# Leg press station for an existing multi-gym

**Who and why**
- Owners of our multi-gym (homes, hotels, small clubs) want a seated leg press without buying a second weight stack.
- The user sits still and pushes a footplate away with both feet.

**Volume and cost**
- 1,500 a year. Factory cost at most €520.

**Use**
- Users up to 150 kg. Both handles together carry 1,500 N.
- Foot travel at least 400 mm. The plate turns by no more than 10° over it.
- Foot area about 550 × 400 mm.
- Leg-length adjustment of at least 150 mm, in steps of 30 mm or less.
- With the full stack, at least 1,500 N at the feet throughout the stroke.
- With the lightest host load (6 kg), the plate still returns by itself.
- No permanent set from a hard push, even against the end of travel.

**Room**
- At most 2,000 mm long, 1,100 mm high and 1,550 mm out from the host's mounting face.
- User's centreline at least 900 mm from that face.
- At most 90 kg, for two-person delivery.

**Host interface (fixed)**
- Vertical face with 3/8 inch bolts in mirrored pairs: ±50, ±62, ±71, ±59 and ±73 mm from its centreline, at 136, 116, 101, 84 and 50 mm above the floor.
- The drive cable drops on that centreline, 7 mm behind the face. The host is open there above 180 mm.
- The 96 kg stack acts through a floating block: 1,880 N in our cable, up to 550 mm of draw.

**Environment and standard**
- Indoors, daily use, sweat and wet cleaning. Hard or carpeted floors.
- EN ISO 20957-1. Cable and ends hold at least six times the working pull.

**Maker**
- A gym equipment firm with metalworking, finishing and upholstery shops, and regular suppliers of castings, forgings, extrusions, mouldings, rubber, timber parts and standard components.

The designer's answer:

## Loads to design for

The 96 kg stack on the floating block gives 2 × 96 × 9.81 = 1,884 N in the cable. I estimate 1,660 to 2,090 N at the feet over the stroke. With allowances of 1.15 and 1.3, I design for 2,400 N on the footplate and 2,700 N low on the backrest, which hangs on one adjusting pin. The seat takes 1,500 N, and the grips 750 N each.

## Decisions

**1. The plate swings on two links.**
- A single arm turns the plate with it. For 400 mm of travel within 10°, it would be 200 / sin 5° = 2,295 mm long, against a height limit of 1,100.
- A sled would need straight, exposed tracks longer than the stroke, which costs more than pivots.
- Two links of 623 and 645 mm between pivots form nearly a parallelogram. A 42° swing moves the feet 2 × 623 × sin 21° = 446 mm, and the plate turns about 2°.

**2. The cable passes over a pulley on the arm's tail.**
- The tail pulley sits 354 mm from the arm's pivot. A cable tied there would give about 1,880 × 354 / 623 = 1,070 N at the feet, which is too little.
- A tail as long as the arm would lift its end to about 600 mm, into the space of the user's legs.
- Looping the cable over the pulley and down to an eye on the frame doubles the pull. It draws 451 mm of cable, so the mean foot load is 1,880 × 451 / 446 = 1,900 N.

**3. Two rails, with the cable's eye between them.**
- A push at mid-plate acts about 0.72 m above the rails: 2,400 × 0.72 = 1,730 Nm. Two 60 × 2.5 tubes in S355 see about 140 MPa.
- One such tube would see twice that and occupy the centre plane. The 30 mm gap takes the cable's eye.
- Folded bridges with webs below carry the upright and seat post across the gap.

**4. A connector and a brace tie the station to the host.**
- Standing free, it would slide. Station and heaviest user weigh about 2,260 N, against a sideways pull of 1,880 N.
- A 100 × 50 oval connector runs at rail height and a 30 mm brace at 286 mm, ending at the pulley plates on the connector. The cable passes between them, so both are mainly in compression.
- The connector puts the user's centreline 1,034 mm from the host.

**5. Only the backrest adjusts.**
- A sliding seat would put the user's weight on the slide as well as the push.
- A 35 × 3 square slider has eight holes at 25 mm, for 175 mm of adjustment. The low push bends it with 2,700 × 164 mm = 443 Nm, about 130 MPa at a pin hole.
- A bought 16 mm spring pin holds it, at 2,700 / 201 = 13 MPa in shear. Plastic liners leave 0.3 mm of play.

**6. The arm carries the bending.**
- The arm is 60.3 × 3.6 tube in S355. At the top of its lower gussets it sees about 2,400 × 0.42 m = 1,010 Nm, or 120 MPa. The guide link is 50 × 2.5.
- The pivots swing 44° at most, so oil-soaked bronze bushes suffice.
- Cheeks and footplate brackets both stand 150 mm apart, so all four axles are alike. Hub and bush flanges add up to 149.5 mm, which leaves 0.5 mm of end play.

**7. Stops at both ends.**
- An adjustable screw under the tail sets the rest position.
- At 42° a heel plate meets rubber on the front foot, on a lever of only 76 mm about the pivot. This keeps the stop low and out of reach, but multiplies a push by 623 / 76, about eight: 2,400 N becomes 19,700 N.
- Gussets of 4 mm would see 347 MPa there, against a yield of 355. At 6 mm they see 347 × 4 / 6 = 231 MPa.
- The heel plate is 120 mm wide. It reaches 27 mm beyond the middle of each gusset, which balances the load on the 66 mm between them, so it doesn't bend them sideways. It sees about 190 MPa itself.
- The front foot's 8 mm wall alone would see up to 310 MPa at 1,880 N, so 396 at 2,400, and yield locally. An 8 mm backing plate under the rubber is welded to the wall and both cheeks. At 64 mm high against the wall's 88, it takes 64 / 152 = 42% of the bending and leaves 396 × 0.58 = 230 MPa.

**8. Footplate, seat and handles.**
- A 3 mm steel panel is stiffened by a 25 mm tube rim, a cross tube and two ribs. Its aluminium tread is 656 × 442 mm.
- The seat beam is 80 × 40 × 4 oval tube. With 1,500 N at mid-span it sees about 25 MPa through a bolt hole.
- The handles set its wall. 750 N on one grip, 215 mm off centre, rocks the handle plate on the edge of the beam's flat top, 20 mm from the bolts. Their two sleeves then push up on the top wall with 750 × 195 / 20 = 7,310 N. A 2.5 mm wall would see about 420 MPa, yield in a spot and leave the grip 0.14 mm lower. At 4 mm it is 420 × (2.5 / 4)² = 164 MPa, or 328 if one sleeve took it all.
- The handle bar runs behind the seat pad and forward along both sides.

**9. Cost shapes the tooling.**
- At 1,500 a year I avoid castings and press tools for the steelwork and use stock tube and laser-cut plate.
- Seat and backrest use the same pad, so one foam mould and one shell tool serve both.

## Bought parts

- Cable, 5 mm over its jacket, rated 1,270 kg with its ends: 12,460 / 1,884 = 6.6.
- Ball-bearing pulleys of 90 and 110 mm, at least 18 cable diameters over the rim. The tail's load reaches about 3.6 kN, too close to the narrow type's 3.7 kN, so a wide one rated 7 kN goes there.
- Spring pin, liners, bushes and fasteners.

## Making the pieces

- **Straight tubes:** sawn, coped and drilled. Closed tubes get vents for coating.
- **Bent tubes:** draw bent at two diameters or more, with straights for the clamp. The rim's shallow top curve is rolled.
- **Plates:** laser cut, with few thicknesses, then deburred and their edges rounded, holes and slots included, before folding, welding and coating. Folds in S355 get generous radii: 8 mm inside on the 4 mm bridges, 18 on the 8 mm front foot.
- **Weldments:** MIG welded in jigs, then powder coated. Bores and axle clamp faces stay bare.
- **Slider and its plate:** welded, then chromed, because the slider rubs in its liners.
- **Hubs, post spacers and grip trim:** turned. Axles are cut from hardened shaft, tapped and ground.
- **Soles, bumper and buffer:** die cut from rubber sheet.
- **Pads:** routed plywood, moulded foam, stretched cover, vacuum-formed shell.

## Assembly

1. Weld and coat the base, connector, arm, link, footplate and slider. Glue on the rubber.
2. Bolt the connector and brace to the base, then the turn pulley's bracket to the upright. Fit the stop screws.
3. Bolt the cable's eye between the rails. Lay the cable in as each pulley goes on.
4. Press in the bushes and slide in the axles. Fit the arm with its tail pulley, then the link, then the footplate.
5. Fit the handles and seat.
6. Snap in the liners, slide in the backrest, then fit the catch screw and spring pin.
7. Bolt to the host, connect the cable, take up slack and run the stroke.

## Check against the brief

- **Room:** height, width and centreline met: about 1,015 mm of 1,100 at mid-stroke, 1,379 of 1,550 out from the host's face, and 1,034 against 900. Length missed at the extremes: with the backrest fully back it is about 1,875 mm at rest, but about 2,165 with the footplate fully forward. No seated user stretches that far: a tall one reaches full travel only with the backrest fully forward, at about 2,165 − 175 = 1,990 mm. Trimming travel and adjustment to the brief's minimum saves at most 46 + 25 = 71 mm, so I ask the buyer: is 2,165 mm acceptable with the seat empty?
- **Mass:** 80 kg specified, to be weighed. A 5 kg overrun would still pass.
- **Travel, tilt, foot area:** met. 446 mm against 400, about 2° against 10, 656 × 442 mm overall against 550 × 400.
- **Adjustment:** met. 175 mm against 150, in steps of 25 against 30.
- **Host interface:** met. Ten 10.5 mm holes on the given pattern; 451 mm of draw against 550; cable 7 mm behind the face; pulley entering at 212 mm, above the 180.
- **Foot load:** estimated at 1,660 N or more, to be tested.
- **Return at 6 kg:** estimated at 77 Nm from the cable against 58 Nm of weight past centre, to be tested. Friction in pulleys, pivots and host must stay under the 19 Nm left, and isn't worked out; if it's more, the footplate must get lighter.
- **Cable factor:** met, 6.6 against 6.
- **150 kg user:** at about 25 MPa the seat beam is lightly stressed; the whole seat is to be tested.
- **Handles:** met by estimate, to be tested. With 750 N on one grip, the beam's top wall sees 164 to 328 MPa, against a yield of 355.
- **Push against the end stop:** shown only in part, to be tested. At 2,400 N I estimate 231 MPa in the gussets and 230 in the front foot's wall, against a yield of 355. The arm pivot's end screws, at about 11 kN each, are still to be calculated. The stack doesn't limit this push, so I ask the buyer how hard it gets. The added weight and welding are the price of the short stop lever; only a tall user with the backrest fully forward reaches it.
- **Standard, daily use and cleaning:** to be tested. Weld seams need trials. Deburring all laser-cut edges before coating adds shop time. Sweat would rust the blackened bolts and washers, which need plating. The tail closes on its rest stop in the open; a finger guard isn't in the model yet.
- **Floors:** the feet have rubber soles; their grip on hard floors and sinking into carpet need a trial.
- **Cost:** not costed; parts and shop hours must be added up against the €520. Stock sections, the shared pad and common axles serve it.
- **For the shop:** the cheeks spring 0.38 mm per kN, so the welding jig must not hold them under 150 mm. The turn pulley's bolt ends 8 mm beyond its nut.

## Before release

Three points hold up the release.

1. Push the footplate against its end stop with 2,400 N, load each grip with 750 N, and look for permanent set.
2. Settle the length with the buyer. If 2,165 mm is refused, a shorter layout has to be worked out, which the model doesn't have.
3. Close the other open points above, cost included.

design.py (build123d, millimetres) builds the pieces and their assembly, and ends with product, the parts list, where each made piece names the folder of its shop programs. Its other words: bodies: what moves as one, the first standing still; joins: how the copies of a body hold; joints: a tree, each at 0 in the pose drawn; after: joints that move first; holds_by: the pair that keeps a setting, or hand, or load; stops: copies that meet at the end of a range; loops: pins that close a linkage; cables: drawn only; order: each copy with the way it comes from, and how far; show: about six seconds of the product at work; stands: false if it is held, hung or bolted down; mounted: what a wall, door or bench holds; part_of: the larger machine; carries: the load of its use; yearly: how many are made in a year; spec: the ratings, loads, sizes and flows of such a product. Part 1 of 2:

FILE: design.py
"""Seated leg press attachment for a multi-gym. X runs from the seat to the footplate; the host gym stands at -Y."""
from functools import cache
from math import acos, asin, atan2, copysign, cos, degrees, radians, sin, tan

from build123d import *


def polar(r, angle):
    return Vector(r * cos(radians(angle)), r * sin(radians(angle)))


def corner(point, radius):
    return point.X, point.Y, radius


def box(x0, x1, half, r=0):
    return [(x0, -half, r), (x1, -half, r), (x1, half, r), (x0, half, r)]


# Places in the side view are (x, z). Outlines are lists of corners: (x, y) or (x, y, radius).
THICK, PLATE, SHEET, THIN = 8, 6, 4, 3
M10_HOLE, M8_HOLE, VENT = 11, 9, 5
WELD_PLAY = 0.2
SLIP = 0.6  # between welded plates and the pulleys that go in between them
BOLT_TUBE_D, BOLT_TUBE_WALL, BOLT_TUBE_HOLE = 15.88, 2.5, 16  # welded-in sleeves of 5/8 inch tube that keep M10 bolts from crushing a tube
BOLT_TUBE_SUNK = 0.5  # under a saddle or strap, which must seat on the tube itself

# Base
RAIL_D, RAIL_WALL, RAIL_Y, RAIL_Z = 60, 2.5, 45, 50
RAIL_REAR, RAIL_FRONT = -112, 1266
REAR_FOOT = dict(t=5, bend=6, lean=30, floor=70, half=80, wall=96, top_r=36, floor_r=35)
FRONT_FOOT = dict(t=8, bend=18, lean=22, floor=88, half=87, wall=88, top_r=4, floor_r=35)  # S355 takes no tighter fold
SOLE_T, SOLE_L, SOLE_W, SOLE_FROM = 2, 48, 140, 16  # rubber under each foot
SOLE = box(SOLE_FROM, SOLE_FROM + SOLE_L, SOLE_W / 2, 20)
BRIDGE_L, BRIDGE_DECK, BRIDGE_TONGUE, BRIDGE_DROP = 140, 84, 48, 28
BRIDGE_BEND = 8  # a fold that S355 bears, with the tongues narrow enough to meet the rails below it
BRIDGE_Z = RAIL_Z + RAIL_D / 2
DECK_Z = BRIDGE_Z + SHEET
REAR_BRIDGE_X = -21
WEB_AT, WEB_W, WEB_DROP = 28, 58, 20  # webs across the rails, under the walls of upright and post
SPAN = 150  # between the cheeks, and between the coupler brackets
ARM_PIVOT, LINK_PIVOT = Vector(1302, 124), Vector(1432, 102)
CHEEK_HEEL, CHEEK_TOE, CHEEK_TOP = -38, 60, [(-12, 24, 22), (156, -2, 26), (157, -45, 10)]
CHEEK_HOLES = [(29, -72, 34), (73, -13, 13), (97, -65, 13)]

# Upright, seat beam and post
MAST_D, MAST_WALL, MAST_BEND = 76.2, 3.2, 160
MAST_FOOT, MAST_LEAN, MAST_RAKE, MAST_LOWER, MAST_UPPER = Vector(-9, DECK_Z), 8, 22, 300, 385
MAST_TRIM = 7  # stock under the foot
MAST_KNEE = polar(MAST_LOWER, 90 - MAST_LEAN)
MAST_TOP = MAST_KNEE + polar(MAST_UPPER, 90 + MAST_RAKE)
MAST_ROUTE = [polar(-MAST_TRIM, 90 - MAST_LEAN), MAST_KNEE, MAST_TOP]
CAP_T = 2
BEAM_W, BEAM_H, BEAM_WALL, BEAM_FROM, BEAM_L, BEAM_SLOPE = 80, 40, 4, 18, 648, 13.5
BEAM_ROOT = MAST_FOOT + polar(197, 90 - MAST_LEAN)
BEAM_SKEW = BEAM_SLOPE + MAST_LEAN
POST_AT = 494  # along the beam
POST_HEAD = BEAM_ROOT + polar(POST_AT, BEAM_SLOPE)
POST_L = (POST_HEAD.Y - DECK_Z) / cos(radians(BEAM_SLOPE))
POST_FOOT = POST_HEAD - polar(POST_L, 90 + BEAM_SLOPE)
POST_END = POST_L - 12
POST_PULLEY, SLOT_W, SLOT_R = 70, 28, 9
FRONT_SLOT, REAR_SLOT = (12, 128), (23, 128)  # along the post; the rear one keeps clear of the foot's weld
TAB_L, TAB_W = 200, 70  # seat tabs
CRUSH_D, CRUSH_WALL, CRUSH_HOLE, CRUSH_PROUD = 12.7, 2, 13, 3  # sleeves of 1/2 inch tube that keep the M8 bolts from crushing the beam
CRUSH_L = BEAM_H - BEAM_WALL + CRUSH_PROUD

# Backrest slide
SLEEVE_ROOT = MAST_KNEE + polar(305, 90 + MAST_RAKE)
SLEEVE_W, SLEEVE_WALL, SLEEVE_R, SLEEVE_SLOPE = 45, 2.5, 5, 12  # sleeve and slider are precision tube, EN 10305-5
SLIDER_W, SLIDER_WALL, SLIDER_R, SLIDER_REAR, SLIDER_FRONT = 35, 3, 4.5, -230, 168
PLUG_HEAD, PLUG_DEEP = 3, 11  # end plug
WINDOW, WINDOW_R = SLEEVE_W + 0.9, 6.1
BACK_RAKE, BACK_HANG = 20, 239
BACK_MITRE = BACK_RAKE - SLEEVE_SLOPE
STEP, STEPS_BACK, STEPS_ON = 25, 4, 3  # hole row on the far side
GUIDE_REAR, GUIDE_FRONT = -135, 58  # over the collars of the two liners
LINER_W, LINER_BORE, LINER_L, LINER_COLLAR = 38.6, SLIDER_W + 0.3, 35, 3
LINER_RIB, LINER_RIB_AT = 5, 11  # crush ribs take up the sleeve's tolerance, and its seam passes between them
SLEEVE_REAR, SLEEVE_FRONT = GUIDE_REAR + LINER_COLLAR, GUIDE_FRONT - LINER_COLLAR
PIP_AT, PIP_D, PIP_HOLE, PIP_H = 12, 7.6, 8, 0.8  # each liner snaps into the sleeve's far wall
PIP_HOLES = [SLEEVE_REAR + PIP_AT, SLEEVE_FRONT - PIP_AT]
SLIDE_BACK = GUIDE_FRONT + SLEEVE_W / 2 * tan(radians(BACK_MITRE)) - SLIDER_FRONT  # 7 past the last hole, which leaves room for the slider's weld
SLIDE_ON = STEPS_ON * STEP + 2
CATCH_D, CATCH_HEAD, CATCH_L = 5, 8.5, 8  # a screw in the slider's far wall ends the forward travel
CATCH_AT = GUIDE_REAR - SLIDE_ON - CATCH_HEAD / 2
PIN_AT, PIN_D, PIN_HOLE, PIN_TRAVEL, PIN_THREAD, PIN_PITCH, PIN_BODY = -78, 16, 16.5, 14, 24, 2, 33  # spring pin
PIN_HOLES = [PIN_AT + STEP * i for i in range(-STEPS_ON, STEPS_BACK + 1)]
PIN_SEAT = SLIDER_W / 2 + 1 + PIN_BODY
BOSS_D, BOSS_L, BOSS_HOLE = 35, PIN_SEAT - SLEEVE_W / 2, 25
BACK_PLATE_W, BACK_PLATE_ENDS = 100, 20
BACK_RIB_Y = 24.5  # two ribs flank the slider, pass the sleeve and carry the push of the hips up to it
BACK_RIB = [(55, 0), (55, 8, 4), (BACK_HANG - 45, 28, 60), (BACK_HANG + 25, 28, 20), (320, 8, 4), (320, 0)]

# Pads: the seat and the backrest are alike. Y runs from the wide end.
PAD_HALF = [(181, 32, 85), (163, 262, 900), (116, 426, 90)]
PAD_OUTLINE = [(0, -9, 400), *PAD_HALF, (0, 447, 300), *[(-x, y, r) for x, y, r in reversed(PAD_HALF)]]
PAD_H, PAD_CROWN, PAD_EDGE, PAD_MIDDLE = 66, 4000, 10, 215
SHELL_T, SHELL_H, SHELL_DRAFT, SHELL_R, SHELL_PLAY = 2, 18, 3, 3, 1.2
BOARD_T, COVER_T, HEM, REBATE = 15, 1, 20, 3  # the cover is turned under the board into a rebate
BOARD_TOP, HEM_Z = SHELL_T + BOARD_T, SHELL_T + REBATE - COVER_T
PIPING_D, PIPING_Z = 3, 48
PAD_BOLTS, TEE_HOLE, TEE_T, TEE_POCKET = (70, 325), 10, 1.5, (26, 4)
STAPLES = 60  # about 20 apart
SEAT_FRONT = 628
SEAT_BOLTS = [SEAT_FRONT - v for v in PAD_BOLTS]

# Handles
BAR_D, BAR_WALL, BAR_BEND, BAR_AT, BAR_Y, BAR_REACH = 25, 3, 50, 154, 215, 278
BAR_ROUTE = [Vector(BAR_REACH, -BAR_Y), Vector(0, -BAR_Y), Vector(0, BAR_Y), Vector(BAR_REACH, BAR_Y)]
BAR_BOLTS, BAR_PLATE_W, BAR_PLATE_ENDS = (95, 175), 70, 16
GRIP_D, GRIP_L, TRIM_D, TRIM_BORE, RING_L, RING_SCREW = 38, 206, 37, 25.6, 9, 4
END_L, END_SOCKET, END_SINK_D, END_SINK = 14, 5, 17, 5
SET_SCREW_L = 6
BAR_NUT_D, BAR_NUT_L, BAR_NUT_IN = BAR_D - 2 * BAR_WALL - 0.3, 12, 3  # welded into the bar's ends
GRIP_BORE, GRIP_END = BAR_D - 0.6, BAR_REACH - END_SOCKET  # the grips stretch over the bar

# Pulleys and cable
LARGE_D, SMALL_D, GROOVE, CABLE_D = 110, 90, 9.5, 5
STACK, WIDE_STACK = 25.4, 50.8  # gym pulleys are 1 inch wide over their hubs; the wide-groove one in the tail is 2 inches
PULLEY_HUB_D, SPACER_BORE, RIM_IN, BOSS_IN = 20, 10.2, 1.7, 4.7  # a wheel's rim and boss stand back from its hub's ends
BEARING_BORE, BEARING_D, BEARING_IN, BEARING_PLAY = 15, 35, 7.2, 0.05  # the 6202 bearings inside the pulleys
FORK_GAP, TAIL_GAP = STACK + SLIP, WIDE_STACK + SLIP  # drawn before their bolts pull the plates in
POST_SPACER_D, COLLAR_D, COLLAR_T = BOLT_TUBE_HOLE - 0.3, 22, 2
POST_SPACER_L = (MAST_D - STACK - SLIP) / 2  # the collars seat on the slotted post, and the bolt draws it in on the pulley's hub
ANCHOR = Vector(1008, RAIL_Z)  # the cable's eye swings on a bolt through the rails
EYE_D, EYE_T, EYE_BORE, EYE_BARREL, EYE_L, EYE_GAP = 22, 8, 10.4, 16, 26, 10
BASE_SPACER_L = RAIL_Y + (RAIL_D - EYE_GAP) / 2  # welded through the rails
TAIL_PULLEY = Vector(951, 173)
TURN_PULLEY = (103, -53, 92)  # from the upright's foot, along its lean
STRAP_R, STRAP_LEG, STRAP_FROM, STRAP_H, STRAP_CORNER, STRAP_BOLTS = MAST_D / 2, 20, 58, 82, 8, (76, 124)
STRAP_SLEEVE_L = round((MAST_D ** 2 - BOLT_TUBE_D ** 2) ** 0.5 - 2 * BOLT_TUBE_SUNK, 1)
SHELF = [(18, -25), (40, -36, 20), (78, -63, 30), (112, -77, 20), (129, -54, 20), (113, -14, 80), (85, 24, 80), (48, 55, 40), (14, 58, 8), (14, 25)]
SHELF_HOLES = [(70, -13, 14), (48, 31, 14)]
KEEPER_R, KEEPER_H, KEEPER_FROM, KEEPER_WRAP = LARGE_D / 2 + 2, 27, 100, 65  # holds a slack cable on the turn pulley
STOP_X, STOP_HEAD_D, STOP_HEAD, STOP_STEM, STOP_SCALLOP = 953, 48, 8, 40, 11
STOP_PLATE_Z, STOP_PLATE_L = 70, 52
BUMPER_D, BUMPER_H = 30, 5

# Host connection
HOST_X, FLANGE_Y, FLANGE_Z = 48, -1028, 22
CONNECTOR_W, CONNECTOR_H, CONNECTOR_WALL, CONNECTOR_FROM = 100, 50, 2, 22
CONNECTOR_L = -FLANGE_Y - RAIL_Y
SADDLE_L, SADDLE_WRAP, SADDLE_BOLTS = 196, 120, (-74, 74)
RAIL_SLEEVE_L = round(2 * RAIL_Y + RAIL_D / 2 + (RAIL_D ** 2 - BOLT_TUBE_D ** 2) ** 0.5 / 2 - BOLT_TUBE_SUNK, 1)
RAIL_HOLES = [*[HOST_X + x for x in SADDLE_BOLTS], ANCHOR.X]
RAIL_VENT = 300  # underneath
FLANGE_HALF = [(90, 0, 16), (88, 72, 120), (67, 124, 14)]
FLANGE_OUTLINE = [*FLANGE_HALF, (0, 138, 200), *[(-x, y, r) for x, y, r in reversed(FLANGE_HALF)]]
FLANGE_HOLES, FLANGE_HOLE = [(50, 114), (62, 94), (71, 79), (59, 62), (73, 28)], 10.5  # for the host's 3/8 inch bolts
HOST_PULLEY = Vector(-1003, 245)  # (y, z)
FORK_BACK, FORK_FOOT = FLANGE_Y - HOST_PULLEY.X, RAIL_Z + CONNECTOR_H / 2 - HOST_PULLEY.Y
FORK_FRONT, FORK_WAIST, FORK_HOLE = 48, 33, (0, -109, 9)
FORK = [(FORK_BACK, FORK_FOOT), (FORK_FRONT, FORK_FOOT), (FORK_FRONT, -126, 12), (FORK_WAIST, -112, 20), (FORK_WAIST, -40, 40),
        (FORK_FRONT, -15, 30), (FORK_FRONT, 62, 2), (8, 72, 60), (FORK_BACK, 54, 10)]
HOST_STOP_Z, BLOCK_H = -82, 36  # takes a second stop screw with its lock nut
BRACE_D, BRACE_WALL = 30, 2
BRACE_AT = (HOST_X - BEAM_ROOT.X) / cos(radians(BEAM_SLOPE))  # along the beam
BRACE_Z = (BEAM_ROOT + polar(BRACE_AT, BEAM_SLOPE)).Y
BRACE_FROM = HOST_PULLEY.X + FORK_FRONT + SHEET
BRACE_L = -BEAM_W / 2 - THICK - BRACE_FROM
BRACE_PLATE, BRACE_BOLT = 38, 48  # its bolt comes from the far side

# Footplate: x stands off its back, y runs up it from the rim's lower run
PLATE_ROOT, PLATE_TILT = Vector(1017, 543), 11
RIM_D, RIM_WALL, RIM_VENT = 25, 1.5, 60  # vent underneath
RIM_SEAM = 0.5  # welded shut, drawn open
RIM_HALF = [(332, 0, 85), (332, 418, 100)]
RIM_OUTLINE = [*RIM_HALF, (0, 463, 1400), *[(-x, y, r) for x, y, r in reversed(RIM_HALF)]]
RIM_ROUTE = [(RIM_SEAM / 2, 0), *RIM_OUTLINE, (-RIM_SEAM / 2, 0)]
PANEL_LAP, TREAD_T, TREAD_INSET = 2, 2, 4
RIVET_D, MANDREL_D, RIVET_HOLE = 4.8, 2.95, 5.1
RIVET_HALF = [(110, 49), (220, 49), (290, 49), (298, 154), (298, 263), (288, 370), (150, 411)]
RIVETS = [(0, 49), (0, 419), *[(s * x, y) for x, y in RIVET_HALF for s in (-1, 1)]]
TREAD_SLOT, TREAD_PITCH, TREAD_SLOTS, TREAD_MIDDLE = (110, 8), (140, 45), (4, 7), 225  # grip slots
RIB_Y = 200
RIB = [(0, 35), (20, 35, 6), (62, 187, 30), (29, 406, 14), (0, 413)]
RIB_HOLES = [(20, 318, 17), (25, 253, 17), (33, 188, 17), (20, 119, 17)]
CROSS_W, CROSS_H, CROSS_WALL, CROSS_R, CROSS_AT = 30, 50, 2, 4, 187
LUG = [(0, 92), (45, 110, 10), (70, 200, 40), (39, 300, 10), (0, 314)]
ARM_TOP, LINK_TOP = Vector(92, 206), Vector(217, 230)
COUPLER = [(2, 88, 3), (256, 211, 32), (241, 261, 27), (88, 276, 90), (40, 309, 50), (2, 318, 3)]
COUPLER_HOLES = [(68, 246, 20), (85, 164, 21), (157, 220, 24)]
COUPLER_BOLTS = [(30, 276), (53, 199), (29, 126)]

# Links, from their lower pivots
HUB_D, HUB_BORE, HUB_L, BUSH_D, BUSH_L, BUSH_FLANGE = 38.1, 24.1, SPAN - 6.5, 26, 20, 3  # H7 seats for flanged bushes 20 x 26 r7
HUB_HOLE = HUB_D + 2 * WELD_PLAY
AXLE_D, AXLE_L, AXLE_EDGE, AXLE_HOLE, AXLE_THREAD = 19.94, SPAN, 0.5, 10.5, 22  # the end screws clamp the side plates onto the axles' ends
ARM_D, ARM_WALL, LINK_D, LINK_WALL, LINK_BEND, OVERHANG = 60.3, 3.6, 50, 2.5, 140, 31
ARM_HEAD = PLATE_ROOT + ARM_TOP.rotate(Axis.Z, -PLATE_TILT) - ARM_PIVOT
LINK_HEAD = PLATE_ROOT + LINK_TOP.rotate(Axis.Z, -PLATE_TILT) - LINK_PIVOT
ARM_ELBOW, ARM_KNEE, LINK_KNEE = Vector(-2, 54), Vector(-14, 407), Vector(-12, 413)
TAIL_SLOPE, TAIL_STOCK = 6, 279
ARM_ROUTE = [ARM_ELBOW - polar(TAIL_STOCK, TAIL_SLOPE), ARM_ELBOW, ARM_KNEE, ARM_HEAD + (ARM_HEAD - ARM_KNEE).normalized() * OVERHANG]
LINK_ROUTE = [LINK_KNEE.normalized() * -OVERHANG, LINK_KNEE, LINK_HEAD + (LINK_HEAD - LINK_KNEE).normalized() * OVERHANG]
ARM_VENTS = [(-128, 37), (1, 182)]  # vent and jig holes under the gussets
LINK_VENT = LINK_KNEE.normalized() * 100  # on the far side
STROKE = 42
BUFFER_L, BUFFER_W, BUFFER_T, BUFFER_DROP = 30, 120, 10, 21  # at full stroke a plate across the gussets' heels meets rubber on the front foot
BUFFER = box(-BUFFER_L / 2, BUFFER_L / 2, BUFFER_W / 2, 3)
STOP_BACKING = box(-51, 13, SPAN / 2 - WELD_PLAY)  # between the buffer and the front foot's wall, from cheek to cheek
BUFFER_AT = Vector(RAIL_FRONT, RAIL_Z) + polar(FRONT_FOOT["t"] + THICK, FRONT_FOOT["lean"]) - polar(BUFFER_DROP, 90 + FRONT_FOOT["lean"])
HEEL = (BUFFER_AT + polar(BUFFER_T + THICK, FRONT_FOOT["lean"]) - ARM_PIVOT).rotate(Axis.Z, STROKE)
HEEL_FACE = polar(BUFFER_L / 2, 90 + FRONT_FOOT["lean"] + STROKE)
GUSSET = [(-138, 26, 3), (-75, 8, 120), (-28, -24, 30), corner(HEEL + HEEL_FACE, 0), corner(HEEL - HEEL_FACE, 0), (73, -54, 20), (29, 12, 100),
          (36, 174, 45), (-10, 196, 3), (-6, 57, 140), (-138, 44, 3)]
GUSSET_HOLES = [(15, 142, 14), (9, 98, 14), (8, 49, 14), (-32, 32, 30)]
GUARD_R, GUARD_T, GUARD_FROM, GUARD_TO, GUARD_LEG = 63, 5, 126, 34, 112  # outside, about the tail pulley
TAIL_FOOT = -68
TAIL_PLATE = [(-15, TAIL_FOOT, 3), (127, TAIL_FOOT, 3), (126, -55, 8), corner(polar(GUARD_R, GUARD_TO) + polar(92, GUARD_TO - 90), 20),
              corner(polar(GUARD_R / cos(radians((GUARD_FROM - GUARD_TO) / 2)), (GUARD_FROM + GUARD_TO) / 2), GUARD_R),
              corner(polar(GUARD_R, GUARD_FROM) + polar(15, GUARD_FROM + 90), 1), (-33, 28, 3), (-36, -20, 40), (-12, -42, 8)]
TAIL_HOLES = [(-19, 39, 9), (22, 38, 9), (52, 11, 9), (77, -22, 9), (105, -52, 9), (40, -38, 28)]
TAIL_RIB, TAIL_BAR_W, TAIL_BAR_AT = (34, 28), 30, (6, -70)


def side(y=0, at=(0, 0), turn=0):
    """A frame in the side view, its Z toward the host."""
    x, z = tuple(at)[:2]
    return Pos(x, y, z) * Rot(90, 0, 0) * Rot(0, 0, turn)


ALONG, UP, FLIP = Rot(0, 90, 0), Rot(-90, 0, 0), Rot(180, 0, 0)  # turn a piece's Z to a frame's X, Y and -Z
MAST = side(0, MAST_FOOT, -MAST_LEAN) * UP
BEAM = side(0, BEAM_ROOT, BEAM_SLOPE)
POST = side(0, POST_FOOT, 90 + BEAM_SLOPE)
SLEEVE = side(0, MAST_FOOT + SLEEVE_ROOT, SLEEVE_SLOPE)
BACK_PLATE = SLEEVE * Pos(SLIDER_FRONT, 0) * Rot(0, 0, BACK_MITRE) * Pos(0, -BACK_HANG) * ALONG
BACK = BACK_PLATE * Pos(0, 0, THICK)
SEAT = BEAM * Pos(SEAT_FRONT, BEAM_H / 2 + THICK) * Rot(0, 0, 90) * ALONG
BAR = BEAM * Pos(BAR_AT, BEAM_H / 2 + THICK + BAR_D / 2) * UP
CONNECTOR = Pos(HOST_X, -RAIL_Y, RAIL_Z) * Rot(0, 0, -90)
HOST = Location(Plane.YZ.shift_origin((0, HOST_PULLEY.X, HOST_PULLEY.Y)).offset(HOST_X))
ARM, LINK, TAIL = side(0, ARM_PIVOT), side(0, LINK_PIVOT), side(0, TAIL_PULLEY)
FOOTPLATE = side(0, PLATE_ROOT, -PLATE_TILT)
BOTTOM = (Align.CENTER, Align.CENTER, Align.MIN)
TOP = (Align.CENTER, Align.CENTER, Align.MAX)

def route(corners, closed=False, bend=0):
    """Straights and tangent arcs through corners."""
    points = [Vector(*tuple(c)[:2]) for c in corners]
    edges, ends = [], []
    for i, p in enumerate(points):
        r = bend or (*corners[i], 0)[2]
        if r and (closed or 0 < i < len(points) - 1):
            a, b = (points[i - 1] - p).normalized(), (points[(i + 1) % len(points)] - p).normalized()
            half = acos(a.dot(b)) / 2
            ends.append((p + a * (r / tan(half)), p + b * (r / tan(half))))
            edges.append(Edge.make_three_point_arc(ends[-1][0], p + (a + b).normalized() * (r / sin(half) - r), ends[-1][1]))
        else:
            ends.append((p, p))
    return Wire(edges + [Edge.make_line(a[1], b[0]) for a, b in zip(ends, ends[1:] + ends[:closed])])


def outline(corners, inset=0):
    wire = route(corners, closed=True)
    face = Face(wire.offset_2d(-inset) if inset else wire)
    return face if face.normal_at().Z > 0 else -face


def plate(corners, thickness, holes=(), inset=0):
    """A flat piece on Z = 0, with round holes (x, y, diameter)."""
    with BuildPart() as part:
        with BuildSketch():
            add(outline(corners, inset))
            for x, y, d in holes:
                with Locations((x, y)):
                    Circle(d / 2, mode=Mode.SUBTRACT)
        extrude(amount=thickness)
    return part.part

def tube(w, h, wall, r, start, end, mitres=(0, 0)):
    """A straight tube along X, w along Y and h along Z, with corners of radius r. Without a wall it is solid."""
    with BuildPart() as part:
        with BuildSketch(Plane.YZ.offset(start - w)):
            for cut, mode in ((0, Mode.ADD), (wall, Mode.SUBTRACT))[:1 + bool(wall)]:
                if w == h == 2 * r:
                    Circle(r - cut, mode=mode)
                elif 2 * r == min(w, h):
                    SlotOverall(max(w, h) - 2 * cut, 2 * (r - cut), rotation=90 * (h > w), mode=mode)
                else:
                    RectangleRounded(w - 2 * cut, h - 2 * cut, r - cut, mode=mode)
        extrude(amount=end - start + 2 * w)
        split(bisect_by=Plane((start, 0, 0), z_dir=polar(1, -mitres[0])), keep=Keep.TOP)
        split(bisect_by=Plane((end, 0, 0), z_dir=polar(1, -mitres[1])), keep=Keep.BOTTOM)
    return part.part


def pipe(d, wall, start, end, mitres=(0, 0)):
    return tube(d, d, wall, d / 2, start, end, mitres)


def bent_tube(d, wall, corners, bend=0):
    path, start = route(corners, bend=bend), Vector(*tuple(corners[0])[:2])
    with BuildPart() as part:
        with BuildSketch(Plane(start, x_dir=(0, 0, 1), z_dir=Vector(*tuple(corners[1])[:2]) - start)):
            Circle(d / 2)
            Circle(d / 2 - wall, mode=Mode.SUBTRACT)
        sweep(path=path)
    return part.part


def turned(corners):
    """A round piece about Z, from its half section (radius, z)."""
    with BuildPart() as part:
        with BuildSketch(Plane.XZ):
            add(outline(corners))
        revolve(axis=Axis.Z)
    return part.part


def ring(d, bore, length):
    return turned([(bore / 2, 0), (d / 2, 0), (d / 2, length), (bore / 2, length)])


# Base frame
def make_rail():
    with BuildPart() as rail:
        add(pipe(RAIL_D, RAIL_WALL, RAIL_REAR, RAIL_FRONT, (REAR_FOOT["lean"], -FRONT_FOOT["lean"])))
        with Locations(*[(x, 0) for x in RAIL_HOLES]):
            Hole(BOLT_TUBE_HOLE / 2)
        with BuildSketch(Plane.XZ), Locations((RAIL_VENT, 0)):
            Circle(VENT / 2)
        extrude(amount=RAIL_D, mode=Mode.SUBTRACT)
    return rail.part


def foot(t, bend, lean, floor, half, wall, top_r, floor_r):
    """A floor plate, with a leaning wall that closes the rails' ends."""
    top, inside = polar(wall, 90 + lean), (t * tan(radians(45 - lean / 2)), t, bend)
    with BuildPart() as part:
        with BuildSketch():
            add(outline([(0, 0, bend + t), (floor, 0), (floor, t), inside, top + polar(t, lean), top]))
        extrude(amount=half, both=True)
        for end, r in ((-1, floor_r), (0, top_r)):
            fillet(part.edges().filter_by(lambda e: abs(e.length - t) < 1e-4).group_by(Axis.X)[end], r)
    return part.part


def make_rear_foot():
    return foot(**REAR_FOOT)


def make_front_foot():
    return foot(**FRONT_FOOT)


def make_sole():
    return plate(SOLE, SOLE_T)


def make_cheek():
    heel = Vector(RAIL_FRONT, RAIL_Z) - ARM_PIVOT + polar(FRONT_FOOT["t"], FRONT_FOOT["lean"])
    on_wall = lambda y: heel.X + (heel.Y - y) * tan(radians(FRONT_FOOT["lean"]))
    floor = SOLE_T + FRONT_FOOT["t"] - ARM_PIVOT.Y
    corners = [(on_wall(CHEEK_HEEL), CHEEK_HEEL, 10), *CHEEK_TOP, (CHEEK_TOE, floor, 10), (on_wall(floor), floor, FRONT_FOOT["bend"] + 2)]
    return plate(corners, PLATE, [*CHEEK_HOLES, *[(p.X, p.Y, AXLE_HOLE) for p in (Vector(), LINK_PIVOT - ARM_PIVOT)]])


def make_bridge():
    x, inner, outer_r = BRIDGE_L / 2, BRIDGE_L / 2 - SHEET, BRIDGE_BEND + SHEET
    with BuildPart() as bridge:
        with BuildSketch():
            add(outline([(-x, -BRIDGE_DROP), (-x, SHEET, outer_r), (x, SHEET, outer_r), (x, -BRIDGE_DROP),
                         (inner, -BRIDGE_DROP), (inner, 0, BRIDGE_BEND), (-inner, 0, BRIDGE_BEND), (-inner, -BRIDGE_DROP)]))
        extrude(amount=BRIDGE_TONGUE / 2, both=True)
        with BuildSketch(Plane.XZ):
            RectangleRounded(BRIDGE_L - 2 * outer_r - 2, BRIDGE_DECK, SHEET)
        extrude(amount=-SHEET)
        with BuildSketch(Plane.YZ), Locations((-RAIL_D / 2, -RAIL_Y), (-RAIL_D / 2, RAIL_Y)):
            Circle(RAIL_D / 2)
        extrude(amount=BRIDGE_L, both=True, mode=Mode.SUBTRACT)
        with Locations(Plane.XZ):
            Hole(VENT / 2)  # vents the tube that stands on it
    return bridge.part


def make_bridge_web():
    with BuildPart() as web:
        with BuildSketch():
            Rectangle(WEB_W, WEB_DROP, align=(Align.CENTER, Align.MAX))
            with Locations((-RAIL_Y, -RAIL_D / 2), (RAIL_Y, -RAIL_D / 2)):
                Circle(RAIL_D / 2, mode=Mode.SUBTRACT)
        extrude(amount=PLATE)
    return web.part


def make_stop_plate():
    half = RAIL_Y - ((RAIL_D / 2) ** 2 - (STOP_PLATE_Z - RAIL_Z) ** 2) ** 0.5
    return plate(box(-STOP_PLATE_L / 2, STOP_PLATE_L / 2, half, 2), THICK, [(0, 0, 10)])  # M10


def make_stop_backing():
    return plate(STOP_BACKING, THICK)


def make_buffer():
    return plate(BUFFER, BUFFER_T)


def make_upright():
    with BuildPart() as upright:
        add(bent_tube(MAST_D, MAST_WALL, MAST_ROUTE, MAST_BEND))
        split(bisect_by=Plane.XZ, keep=Keep.BOTTOM)
        with Locations(Pos(SLEEVE_ROOT) * Rot(0, 0, SLEEVE_SLOPE)):
            add(tube(WINDOW, WINDOW, 0, WINDOW_R, -MAST_D, MAST_D), mode=Mode.SUBTRACT)
        with Locations(*[polar(s, 90 - MAST_LEAN) for s in STRAP_BOLTS]):
            Hole(BOLT_TUBE_HOLE / 2)
    return upright.part


def cap(d):
    with BuildPart() as disc:
        Cylinder(d / 2 - 0.5, CAP_T, align=BOTTOM)
    return disc.part


def make_upright_cap():
    return cap(MAST_D)


def make_post():
    with BuildPart() as post:
        add(pipe(MAST_D, MAST_WALL, 0, POST_END, (BEAM_SLOPE, 0)))
        for slot, reach in ((FRONT_SLOT, MAST_D), (REAR_SLOT, -MAST_D)):
            with BuildSketch(Plane.XZ):
                add(outline(box(*slot, SLOT_W / 2, SLOT_R)))
            extrude(amount=reach, mode=Mode.SUBTRACT)
        with BuildSketch(Plane.XZ), Locations((POST_L, 0)):
            SlotOverall(BEAM_W, BEAM_H, rotation=90)
        extrude(amount=MAST_D, both=True, mode=Mode.SUBTRACT)
        with Locations((POST_PULLEY, 0)):
            Hole(BOLT_TUBE_HOLE / 2)
    return post.part


def make_beam():
    with BuildPart() as beam:
        add(tube(BEAM_H, BEAM_W, BEAM_WALL, BEAM_H / 2, BEAM_FROM, BEAM_L, (BEAM_SKEW, 0)))
        with BuildSketch(Plane((0, 0, 0), z_dir=polar(1, 90 - BEAM_SKEW))):
            Circle(MAST_D / 2)
        extrude(amount=BEAM_W, both=True, mode=Mode.SUBTRACT)
        with Locations(Plane.XZ), Locations(*[(s, 0) for s in (*BAR_BOLTS, *SEAT_BOLTS)]):
            Hole(M8_HOLE / 2)
            Cylinder(CRUSH_HOLE / 2, BEAM_H, align=BOTTOM, mode=Mode.SUBTRACT)
        with Locations((BRACE_AT + BRACE_BOLT, 0)):
            Hole(CRUSH_HOLE / 2)
    return beam.part


def make_beam_cap():
    with BuildPart() as lid:
        with BuildSketch():
            SlotOverall(BEAM_W - 1, BEAM_H - 1)
        extrude(amount=CAP_T)
    return lid.part


def make_crush_sleeve():
    return ring(CRUSH_D, CRUSH_D - 2 * CRUSH_WALL, CRUSH_L)


def make_brace_sleeve():
    return ring(CRUSH_D, CRUSH_D - 2 * CRUSH_WALL, BEAM_W)


def bolt_tube(length):
    return ring(BOLT_TUBE_D, BOLT_TUBE_D - 2 * BOLT_TUBE_WALL, length)


def make_rail_sleeve():
    return bolt_tube(RAIL_SLEEVE_L)


def make_strap_sleeve():
    return bolt_tube(STRAP_SLEEVE_L)


def make_seat_tab():
    return plate(box(-TAB_W / 2, TAB_W / 2, TAB_L / 2, 15), THICK, [(0, 0, M8_HOLE)])


def far_holes(body, holes):
    """Holes (x, diameter) in the far wall of a square tube."""
    with BuildPart() as part:
        add(body)
        for x, d in holes:
            with Locations((x, 0)):
                Cylinder(d / 2, SLEEVE_W, align=TOP, mode=Mode.SUBTRACT)
    return part.part


def make_sleeve():
    return far_holes(tube(SLEEVE_W, SLEEVE_W, SLEEVE_WALL, SLEEVE_R, SLEEVE_REAR, SLEEVE_FRONT), [(PIN_AT, BOSS_HOLE), *[(x, PIP_HOLE) for x in PIP_HOLES]])


def make_pin_boss():
    r, hole = BOSS_D / 2, PIN_THREAD / 2  # M24 x 2
    return turned([(hole, 0), (r, 0), (r, BOSS_L - 1), (r - 1, BOSS_L), (hole, BOSS_L)])


# Backrest slide
def make_slider():
    holes = [(CATCH_AT, CATCH_D), *[(x, PIN_HOLE) for x in PIN_HOLES]]  # M5, and the row for the pin
    return far_holes(tube(SLIDER_W, SLIDER_W, SLIDER_WALL, SLIDER_R, SLIDER_REAR, SLIDER_FRONT, (0, -BACK_MITRE)), holes)


def make_back_rib():
    return plate(BACK_RIB, PLATE)


def make_back_plate():
    corners = [(x, y, r) for y, x, r in box(PAD_BOLTS[0] - BACK_PLATE_ENDS, PAD_BOLTS[1] + BACK_PLATE_ENDS, BACK_PLATE_W / 2, 15)]
    return plate(corners, THICK, [(0, v, M8_HOLE) for v in PAD_BOLTS])


# Pads
@cache
def cushion(inset, start):
    """The pad's crowned form, from the height start up."""
    with BuildPart() as part:
        with BuildSketch(Plane.XY.offset(start)):
            add(outline(PAD_OUTLINE, inset))
        extrude(amount=PAD_H)
        with Locations((0, PAD_MIDDLE, PAD_H - PAD_CROWN)):
            Sphere(PAD_CROWN - inset, rotation=(90, 0, 0), mode=Mode.INTERSECT)
        fillet(part.faces().filter_by(GeomType.SPHERE)[0].edges(), PAD_EDGE - inset)
    return part.part


def make_board():
    with BuildPart() as board:
        add(plate(PAD_OUTLINE, BOARD_T, [(0, v, TEE_HOLE) for v in PAD_BOLTS], COVER_T))
        with BuildSketch():
            add(outline(PAD_OUTLINE))
            add(outline(PAD_OUTLINE, HEM + 1), mode=Mode.SUBTRACT)
        extrude(amount=REBATE, mode=Mode.SUBTRACT)
    return board.part


def make_foam():
    with BuildPart() as foam:
        add(cushion(COVER_T, BOARD_TOP))
        with BuildSketch(Plane.XY.offset(BOARD_TOP)), Locations(*[(0, v) for v in PAD_BOLTS]):
            Circle(TEE_POCKET[0] / 2)
        extrude(amount=TEE_POCKET[1], taper=10, mode=Mode.SUBTRACT)
    return foam.part


def make_cover():
    with BuildPart() as cover:
        add(cushion(0, HEM_Z))
        add(cushion(COVER_T, HEM_Z + COVER_T), mode=Mode.SUBTRACT)
        add(plate(PAD_OUTLINE, HEM_Z + COVER_T, inset=HEM), mode=Mode.SUBTRACT)
    return cover.part


def tray(grow, height):
    """The back shell's inside, grown by a wall."""
    with BuildPart() as part:
        with BuildSketch(Plane.XY.offset(SHELL_T - grow)):
            add(outline(PAD_OUTLINE, -SHELL_PLAY - grow))
        extrude(amount=height - SHELL_T + grow)
        draft(part.faces().filter_by(lambda f: abs(f.normal_at().Z) < 0.5), Plane.XY.offset(SHELL_T), -SHELL_DRAFT)
        fillet(part.edges().group_by(Axis.Z)[0], SHELL_R - SHELL_T + grow + 0.5)
    return part.part


def make_shell():
    with BuildPart() as shell:
        add(tray(SHELL_T, SHELL_H))
        add(tray(0, SHELL_H + 1), mode=Mode.SUBTRACT)
        with Locations(*[(0, v) for v in PAD_BOLTS]):
            Hole(M8_HOLE / 2)
    return shell.part


# Handles
def make_handle_bar():
    return bent_tube(BAR_D, BAR_WALL, BAR_ROUTE, BAR_BEND)


def make_handle_plate():
    return plate(box(BAR_BOLTS[0] - BAR_PLATE_ENDS, BAR_BOLTS[1] + BAR_PLATE_ENDS, BAR_PLATE_W / 2, 8), THICK, [(s, 0, 8) for s in BAR_BOLTS])


def make_bar_nut():
    return ring(BAR_NUT_D, 8, BAR_NUT_L)  # M8


def make_grip():
    return ring(GRIP_D, GRIP_BORE, GRIP_L)


def make_grip_ring():
    r, bore = TRIM_D / 2, TRIM_BORE / 2
    with BuildPart() as part:
        add(turned([(bore, 0), (r - 1, 0), (r, 1), (r, RING_L), (bore, RING_L)]))
        with BuildSketch(Plane.XZ), Locations((0, RING_L / 2)):
            Circle(RING_SCREW / 2)  # set screw underneath
        extrude(amount=r, mode=Mode.SUBTRACT)
    return part.part


def make_grip_end():
    r, bore, sink, hole = TRIM_D / 2, TRIM_BORE / 2, END_SINK_D / 2, M8_HOLE / 2
    return turned([(bore, 0), (r, 0), (r, END_L - 1.5), (r - 1.5, END_L), (sink, END_L), (sink, END_L - END_SINK),
                   (hole, END_L - END_SINK), (hole, END_SOCKET), (bore, END_SOCKET)])


# Cable drive
def make_base_spacer():
    return bolt_tube(BASE_SPACER_L)


def make_post_spacer():
    r, bore, end = POST_SPACER_D / 2, SPACER_BORE / 2, POST_SPACER_L + COLLAR_T
    return turned([(bore, 0), (r - 0.5, 0), (r, 0.5), (r, POST_SPACER_L), (COLLAR_D / 2, POST_SPACER_L), (COLLAR_D / 2, end), (bore, end)])


def make_pulley_strap():
    with BuildPart() as strap:
        with BuildSketch():
            for r, mode in ((STRAP_R + THIN, Mode.ADD), (STRAP_R, Mode.SUBTRACT)):
                with Locations((-STRAP_R, 0)):
                    SlotCenterToCenter(2 * STRAP_R, 2 * r, mode=mode)
        extrude(amount=STRAP_H)
        split(bisect_by=Plane.YZ.offset(-STRAP_LEG))
        fillet(strap.edges().filter_by(Axis.Y).group_by(Axis.X)[0], STRAP_CORNER)
        with Locations(Plane.XZ), Locations(*[(0, s - STRAP_FROM) for s in STRAP_BOLTS]):
            Hole(M10_HOLE / 2)
    return strap.part


def make_keeper():
    with BuildPart() as keeper:
        with BuildSketch(Plane.XZ), Locations((KEEPER_R + THIN / 2, 0)):
            Rectangle(THIN, KEEPER_H)
        revolve(axis=Axis.Z, revolution_arc=KEEPER_WRAP)
    return keeper.part


def make_pulley_shelf():
    return plate(SHELF, PLATE, [*SHELF_HOLES, (*TURN_PULLEY[:2], M10_HOLE), (0, 0, 2 * (STRAP_R + THIN))])


# Host connection
def make_connector():
    with BuildPart() as connector:
        add(tube(CONNECTOR_W, CONNECTOR_H, CONNECTOR_WALL, CONNECTOR_H / 2, CONNECTOR_FROM, CONNECTOR_L))
        Cylinder(RAIL_D / 2 + THIN, 2 * CONNECTOR_W, rotation=(90, 0, 0), mode=Mode.SUBTRACT)
        with Locations((CONNECTOR_L / 2, 0)):
            Cylinder(VENT / 2, CONNECTOR_H, align=TOP, mode=Mode.SUBTRACT)
    return connector.part


def make_saddle():
    with BuildPart() as saddle:
        with BuildSketch(Plane.XY.rotated((0, SADDLE_WRAP / 2, 0))), Locations((RAIL_D / 2 + THIN / 2, 0)):
            Rectangle(THIN, SADDLE_L)
        revolve(axis=Axis((0, 0, 0), (0, -1, 0)), revolution_arc=SADDLE_WRAP)
        with Locations(Plane.YZ), Locations(*[(y, 0) for y in SADDLE_BOLTS]):
            Hole(M10_HOLE / 2)
    return saddle.part


def make_host_flange():
    return plate(FLANGE_OUTLINE, PLATE, [(s * x, y, FLANGE_HOLE) for x, y in FLANGE_HOLES for s in (-1, 1)])


def make_host_fork():
    return plate(FORK, SHEET, [(0, 0, M10_HOLE), FORK_HOLE])


def make_stop_block():
    return plate(box(-FORK_GAP / 2, FORK_GAP / 2, BLOCK_H / 2), THICK, [(0, 0, 10)])


def make_brace():
    return pipe(BRACE_D, BRACE_WALL, 0, BRACE_L)


def make_brace_plate():
    return plate(box(-BRACE_PLATE / 2, BRACE_PLATE / 2, BRACE_PLATE / 2, 2), SHEET, [(0, 0, VENT)])


def make_brace_foot():
    return plate(box(-BRACE_PLATE / 2, BRACE_BOLT + 16, BRACE_PLATE / 2, 15), THICK, [(BRACE_BOLT, 0, 8)])

# Links
def link(d, wall, corners, hubs):
    with BuildPart() as part:
        add(bent_tube(d, wall, corners, LINK_BEND))
        with Locations(*hubs):
            Hole(HUB_HOLE / 2)
    return part.part


GUARD_FACE = TAIL_PULLEY - ARM_PIVOT + polar(GUARD_R, GUARD_TO)

def make_drive_arm():
    with BuildPart() as arm:
        add(link(ARM_D, ARM_WALL, ARM_ROUTE, [ARM_HEAD]))
        with Locations(*ARM_VENTS):
            Hole(M8_HOLE / 2)
        split(bisect_by=Plane(GUARD_FACE, z_dir=polar(1, GUARD_TO)))
    return arm.part


def make_guide_link():
    with BuildPart() as part:
        add(link(LINK_D, LINK_WALL, LINK_ROUTE, [Vector(), LINK_HEAD]))
        with Locations(LINK_VENT):
            Cylinder(VENT / 2, LINK_D, align=TOP, mode=Mode.SUBTRACT)
    return part.part


def make_arm_cap():
    return cap(ARM_D)


def make_link_cap():
    return cap(LINK_D)


def make_hub():
    r, seat, bore, end = HUB_D / 2, BUSH_D / 2, HUB_BORE / 2, HUB_L / 2
    half = [(bore, end - BUSH_L), (seat, end - BUSH_L), (seat, end - 0.5), (seat + 0.5, end), (r, end)]
    return turned(half + [(x, -z) for x, z in reversed(half)])


def make_axle():
    with BuildPart() as axle:
        Cylinder(AXLE_D / 2, AXLE_L)
        chamfer(axle.edges().filter_by(GeomType.CIRCLE), AXLE_EDGE)
        with Locations(Pos(0, 0, AXLE_L / 2), FLIP * Pos(0, 0, AXLE_L / 2)):
            Cylinder(5, AXLE_THREAD, align=TOP, mode=Mode.SUBTRACT)  # M10
            Cylinder(4.25, AXLE_THREAD + 5, align=TOP, mode=Mode.SUBTRACT)
    return axle.part


def make_gusset():
    return plate(GUSSET, PLATE, [*GUSSET_HOLES, (0, 0, HUB_HOLE)])


def make_heel_plate():
    return plate(BUFFER, THICK)


def make_tail_plate():
    return plate(TAIL_PLATE, SHEET, [*TAIL_HOLES, (0, 0, M10_HOLE)])


def make_guard():
    leg = polar(GUARD_LEG, GUARD_TO - 90)
    with BuildPart() as guard:
        with BuildSketch():
            with BuildLine():
                outer, inner = (CenterArc((0, 0), r, GUARD_TO, GUARD_FROM - GUARD_TO) for r in (GUARD_R, GUARD_R - GUARD_T))
                Line(outer @ 1, inner @ 1)
                Polyline(outer @ 0, outer @ 0 + leg, inner @ 0 + leg, inner @ 0)
            make_face()
        extrude(amount=TAIL_GAP / 2, both=True)
    return guard.part


def make_tail_rib():
    return plate([(0, 0), polar(TAIL_RIB[1], TAIL_SLOPE), polar(TAIL_RIB[0], GUARD_TO + 90)], PLATE)


def make_tail_bar():
    return plate(box(-TAIL_BAR_W / 2, TAIL_BAR_W / 2, TAIL_GAP / 2), THICK)


def make_bumper():
    with BuildPart() as bumper:
        Cylinder(BUMPER_D / 2, BUMPER_H, align=TOP)
    return bumper.part


# Footplate
def make_rim():
    with BuildPart() as rim:
        add(bent_tube(RIM_D, RIM_WALL, RIM_ROUTE))
        with BuildSketch(Plane.XZ), Locations((RIM_VENT, 0)):
            Circle(VENT / 2)
        extrude(amount=RIM_D, mode=Mode.SUBTRACT)
    return rim.part


def make_panel():
    return plate(RIM_OUTLINE, THIN, [(x, y, RIVET_HOLE) for x, y in RIVETS], -PANEL_LAP)


def make_tread():
    with BuildPart() as tread:
        add(plate(RIM_OUTLINE, TREAD_T, [(x, y, RIVET_HOLE) for x, y in RIVETS], TREAD_INSET))
        with BuildSketch(), Locations((0, TREAD_MIDDLE)), GridLocations(*TREAD_PITCH, *TREAD_SLOTS):
            SlotOverall(*TREAD_SLOT)
        extrude(amount=TREAD_T, mode=Mode.SUBTRACT)
    return tread.part


def make_rib():
    return plate(RIB, SHEET, RIB_HOLES)


def make_cross_tube():
    return tube(CROSS_H, CROSS_W, CROSS_WALL, CROSS_R, -RIB_Y, RIB_Y)


def over_cross_tube(body, play):
    with BuildPart() as part:
        add(body)
        with BuildSketch(), Locations((0, CROSS_AT)):
            RectangleRounded(2 * (CROSS_W + play), CROSS_H + 2 * play, CROSS_R)
        extrude(amount=PLATE, mode=Mode.SUBTRACT)
    return part.part


def make_lug():
    return over_cross_tube(plate(LUG, PLATE, [(x, y, M10_HOLE) for x, y in COUPLER_BOLTS]), WELD_PLAY / 2)


def make_coupler():
    holes = [*COUPLER_HOLES, *[(x, y, M10_HOLE) for x, y in COUPLER_BOLTS], *[(p.X, p.Y, AXLE_HOLE) for p in (ARM_TOP, LINK_TOP)]]
    return over_cross_tube(plate(COUPLER, PLATE, holes), 3)


# Bought parts
def screw(head, d, length, key=0, key_depth=0, top=0):
    with BuildPart() as part:
        add(head)
        Cylinder(d / 2, length, align=TOP)
        if key:
            with BuildSketch(Plane.XY.offset(top)):
                RegularPolygon(key / 2, 6, major_radius=False)
            extrude(amount=-key_depth, mode=Mode.SUBTRACT)
    return part.part


def hexagon(flats, height, bore=0):
    with BuildPart() as part:
        with BuildSketch():
            RegularPolygon(flats / 2, 6, major_radius=False)
        extrude(amount=height)
        add(turned([(bore / 2, 0), (0.6 * flats, 0), (0.6 * flats, height - 0.06 * flats), (flats / 2, height), (bore / 2, height)]), mode=Mode.INTERSECT)
    return part.part


@cache
def make_bolt(d, length):
    return screw(hexagon(*{8: (13, 5.3), 10: (16, 6.4)}[d]), d, length)


def cap_screw(d, length, head, key):
    return screw(turned([(0, 0), (head / 2, 0), (head / 2, d, d / 10), (0, d)]), d, length, key, 0.55 * d, d)


def make_pivot_screw():
    return cap_screw(10, 25, 16, 8)


def make_catch_screw():
    return cap_screw(CATCH_D, CATCH_L, CATCH_HEAD, 4)


def make_button_screw():
    return screw(turned([(0, 0), (7, 0), (7, 1), (5.5, 4.4, 5), (0, 4.4)]), 8, 25, 5, 2.6, 4.4)


def make_set_screw():
    with BuildPart() as part:
        Cylinder(RING_SCREW / 2, SET_SCREW_L, align=TOP)
        with BuildSketch():
            RegularPolygon(1, 6, major_radius=False)
        extrude(amount=-2, mode=Mode.SUBTRACT)
    return part.part


def make_lock_nut():
    with BuildPart() as nut:
        add(hexagon(16, 8.4, 10))
        add(turned([(5, 8.4), (7.5, 8.4), (7.5, 11.4, 1.5), (5, 11.4)]))
    return nut.part


def make_stop_screw():
    with BuildPart() as head:
        add(turned([(0, 0), (STOP_HEAD_D / 2, 0, 1), (STOP_HEAD_D / 2, STOP_HEAD, 3), (0, STOP_HEAD)]))
        with PolarLocations(STOP_HEAD_D / 2 + STOP_SCALLOP / 2, 4):
            Hole(STOP_SCALLOP)
    return screw(head.part, 10, STOP_STEM)


def make_bush():
    low = BUSH_FLANGE - BUSH_L
    return turned([(10, low), (BUSH_D / 2 - 0.6, low), (BUSH_D / 2, low + 0.6), (BUSH_D / 2, 0), (16, 0), (16, BUSH_FLANGE), (10, BUSH_FLANGE)])


def make_tee_nut():
    return turned([(4, -9.5), (4.9, -9.5), (4.9, 0), (11, 0), (11, TEE_T), (4, TEE_T)])  # prongs left off


def make_rivet():
    """A 4.8 blind rivet, as set."""
    r, bore, back = RIVET_D / 2, MANDREL_D / 2, -THIN - TREAD_T
    return turned([(bore, 2), (3.2, 1.6), (5, 0.7), (5, 0), (r, 0), (r, back), (3.5, back - 0.2, 0.5), (3.5, back - 2.5, 2), (2.6, back - RIVET_D), (bore, back - RIVET_D)])


def make_mandrel():
    r, tail = MANDREL_D / 2, -THIN - TREAD_T - RIVET_D
    return turned([(0, 0.6), (r, 0.6), (r, tail), (2.2, tail), (2.2, tail - 2, 1.2), (0, tail - 2)])


def make_staple():
    with BuildPart() as staple:
        with BuildSketch(Plane.XZ):
            Polygon((-6.4, -9.35), (-5.75, -9.35), (-5.75, 0), (5.75, 0), (5.75, -9.35), (6.4, -9.35), (6.4, 0.65), (-6.4, 0.65), align=None)
        extrude(amount=0.475, both=True)
    return staple.part


def make_piping():
    path = outline(PAD_OUTLINE, -PIPING_D / 2).outer_wire()
    with BuildPart() as piping:
        with BuildSketch(Plane(path @ 0, x_dir=(0, 0, 1), z_dir=path % 0)):
            Circle(PIPING_D / 2)
        sweep(path=path)
    return piping.part


def make_pin_body():
    with BuildPart() as body:
        add(screw(hexagon(27, 10), PIN_THREAD, PIN_BODY))
        Hole(PIN_D / 2 + 0.03)
    return body.part


def make_pin_plunger():
    r, tip = PIN_D / 2, -PIN_BODY - PIN_TRAVEL
    return turned([(0, tip), (r - 1, tip), (r, tip + 1), (r, 10.3), (12, 10.3), (12, 23, 6), (21, 31, 4), (17, 43, 6), (0, 43)])


def make_plug():
    with BuildPart() as plug:
        add(tube(SLIDER_W, SLIDER_W, 0, SLIDER_R, -PLUG_HEAD, 0))
        fillet(plug.edges().group_by(Axis.X)[0], 1.6)
        add(tube(*[SLIDER_W - 2 * SLIDER_WALL] * 2, 1, SLIDER_R - SLIDER_WALL, 0, PLUG_DEEP))  # ribs left off
    return plug.part


def make_liner():
    bore = SLEEVE_W - 2 * SLEEVE_WALL
    with BuildPart() as liner:
        add(tube(SLEEVE_W, SLEEVE_W, 0, SLEEVE_R, -LINER_COLLAR, 0))
        with BuildSketch(Plane.YZ):
            RectangleRounded(LINER_W, LINER_W, SLEEVE_R)
            with PolarLocations(LINER_RIB_AT, 4):
                Rectangle(LINER_RIB, bore)
        extrude(amount=LINER_L)
        with Locations((PIP_AT, 0)):
            Cylinder(PIP_D / 2, bore / 2 + PIP_H, align=TOP)
        add(tube(LINER_BORE, LINER_BORE, 0, SLIDER_R, -LINER_COLLAR, LINER_L), mode=Mode.SUBTRACT)
    return liner.part


def pulley(d, stack):
    """A nylon sheave, drawn in one with its bearings."""
    r, seat, boss, web = d / 2, BEARING_D / 2, 21, 2
    w, boss_end, bearing_end = (stack / 2 - back for back in (RIM_IN, BOSS_IN, BEARING_IN))
    half = [(BEARING_BORE / 2, bearing_end), (seat, bearing_end), (seat, boss_end), (boss, boss_end, 1), (boss + 0.5, web, 1),
            (r - 12.3, web, 1), (r - 12, 4, 2), (r - 2, w, 1), (r, w, 0.5), (r, w - 3, 0.5), (r - GROOVE, 2, 2.4)]
    return turned(half + [(c[0], -c[1], *c[2:]) for c in reversed(half)])


def make_large_pulley():
    return pulley(LARGE_D, STACK)


def make_small_pulley():
    return pulley(SMALL_D, STACK)


def make_wide_pulley():
    return pulley(LARGE_D, WIDE_STACK)


def make_pulley_hub(stack):
    """The two shouldered bushes in the bearings' bore, drawn as one."""
    neck, shoulder = BEARING_BORE / 2 - BEARING_PLAY, stack / 2 - BEARING_IN + BEARING_PLAY
    half = [(neck, shoulder), (PULLEY_HUB_D / 2, shoulder), (PULLEY_HUB_D / 2, stack / 2), (SPACER_BORE / 2, stack / 2)]
    return turned(half + [(x, -z) for x, z in reversed(half)])


def make_cable_eye():
    """The eye about Z, with its barrel along Y."""
    r, neck = EYE_BARREL / 2, EYE_D / 2 - 1.5
    with BuildPart() as eye:
        Cylinder(EYE_D / 2, EYE_T)
        add(UP * turned([(0, neck), (EYE_T / 2 - 0.5, neck), (r, neck + 5), (r, EYE_L, 3), (0, EYE_L)]))
        Hole(EYE_BORE / 2)
    return eye.part


# Places of the copies
def up(place, z):
    return place * Pos(0, 0, z)


def pair(place, inner, thickness):
    """Two like plates with their inner faces at +-inner: the near one, then the far one."""
    return [up(place, inner), up(place, -inner - thickness)]


def facing(place, z):
    """Two round parts that face outward at +-z."""
    return [up(place, z), up(place * FLIP, z)]


def end_of(corners, last=True):
    """The frame on a bent tube's end, with Z pointing out."""
    end, before = (corners[-1], corners[-2]) if last else corners[:2]
    return Location(Plane(end, z_dir=end - before))


def cable_radius(d):
    return d / 2 - GROOVE + CABLE_D / 2


def fall(angle):
    """How far the cable leans forward between its eye and the tail pulley, with the arm at that angle."""
    run = ARM_PIVOT + (TAIL_PULLEY - ARM_PIVOT).rotate(Axis.Z, -angle) - ANCHOR
    return degrees(atan2(run.X, run.Y) + asin(cable_radius(LARGE_D) / run.length))


WASHER_T, WIDE_WASHER_T = 2, 2.5
PULLEYS = {"host": HOST, "turn": MAST * Pos(TURN_PULLEY) * FLIP, "post": side(0, POST_FOOT + polar(POST_PULLEY, 90 + BEAM_SLOPE)), "tail": TAIL}
SHELF_Z = TURN_PULLEY[2] + STACK / 2
HUBS = [ARM, ARM * Pos(ARM_HEAD), LINK, LINK * Pos(LINK_HEAD)]
PADS = [SEAT, BACK]
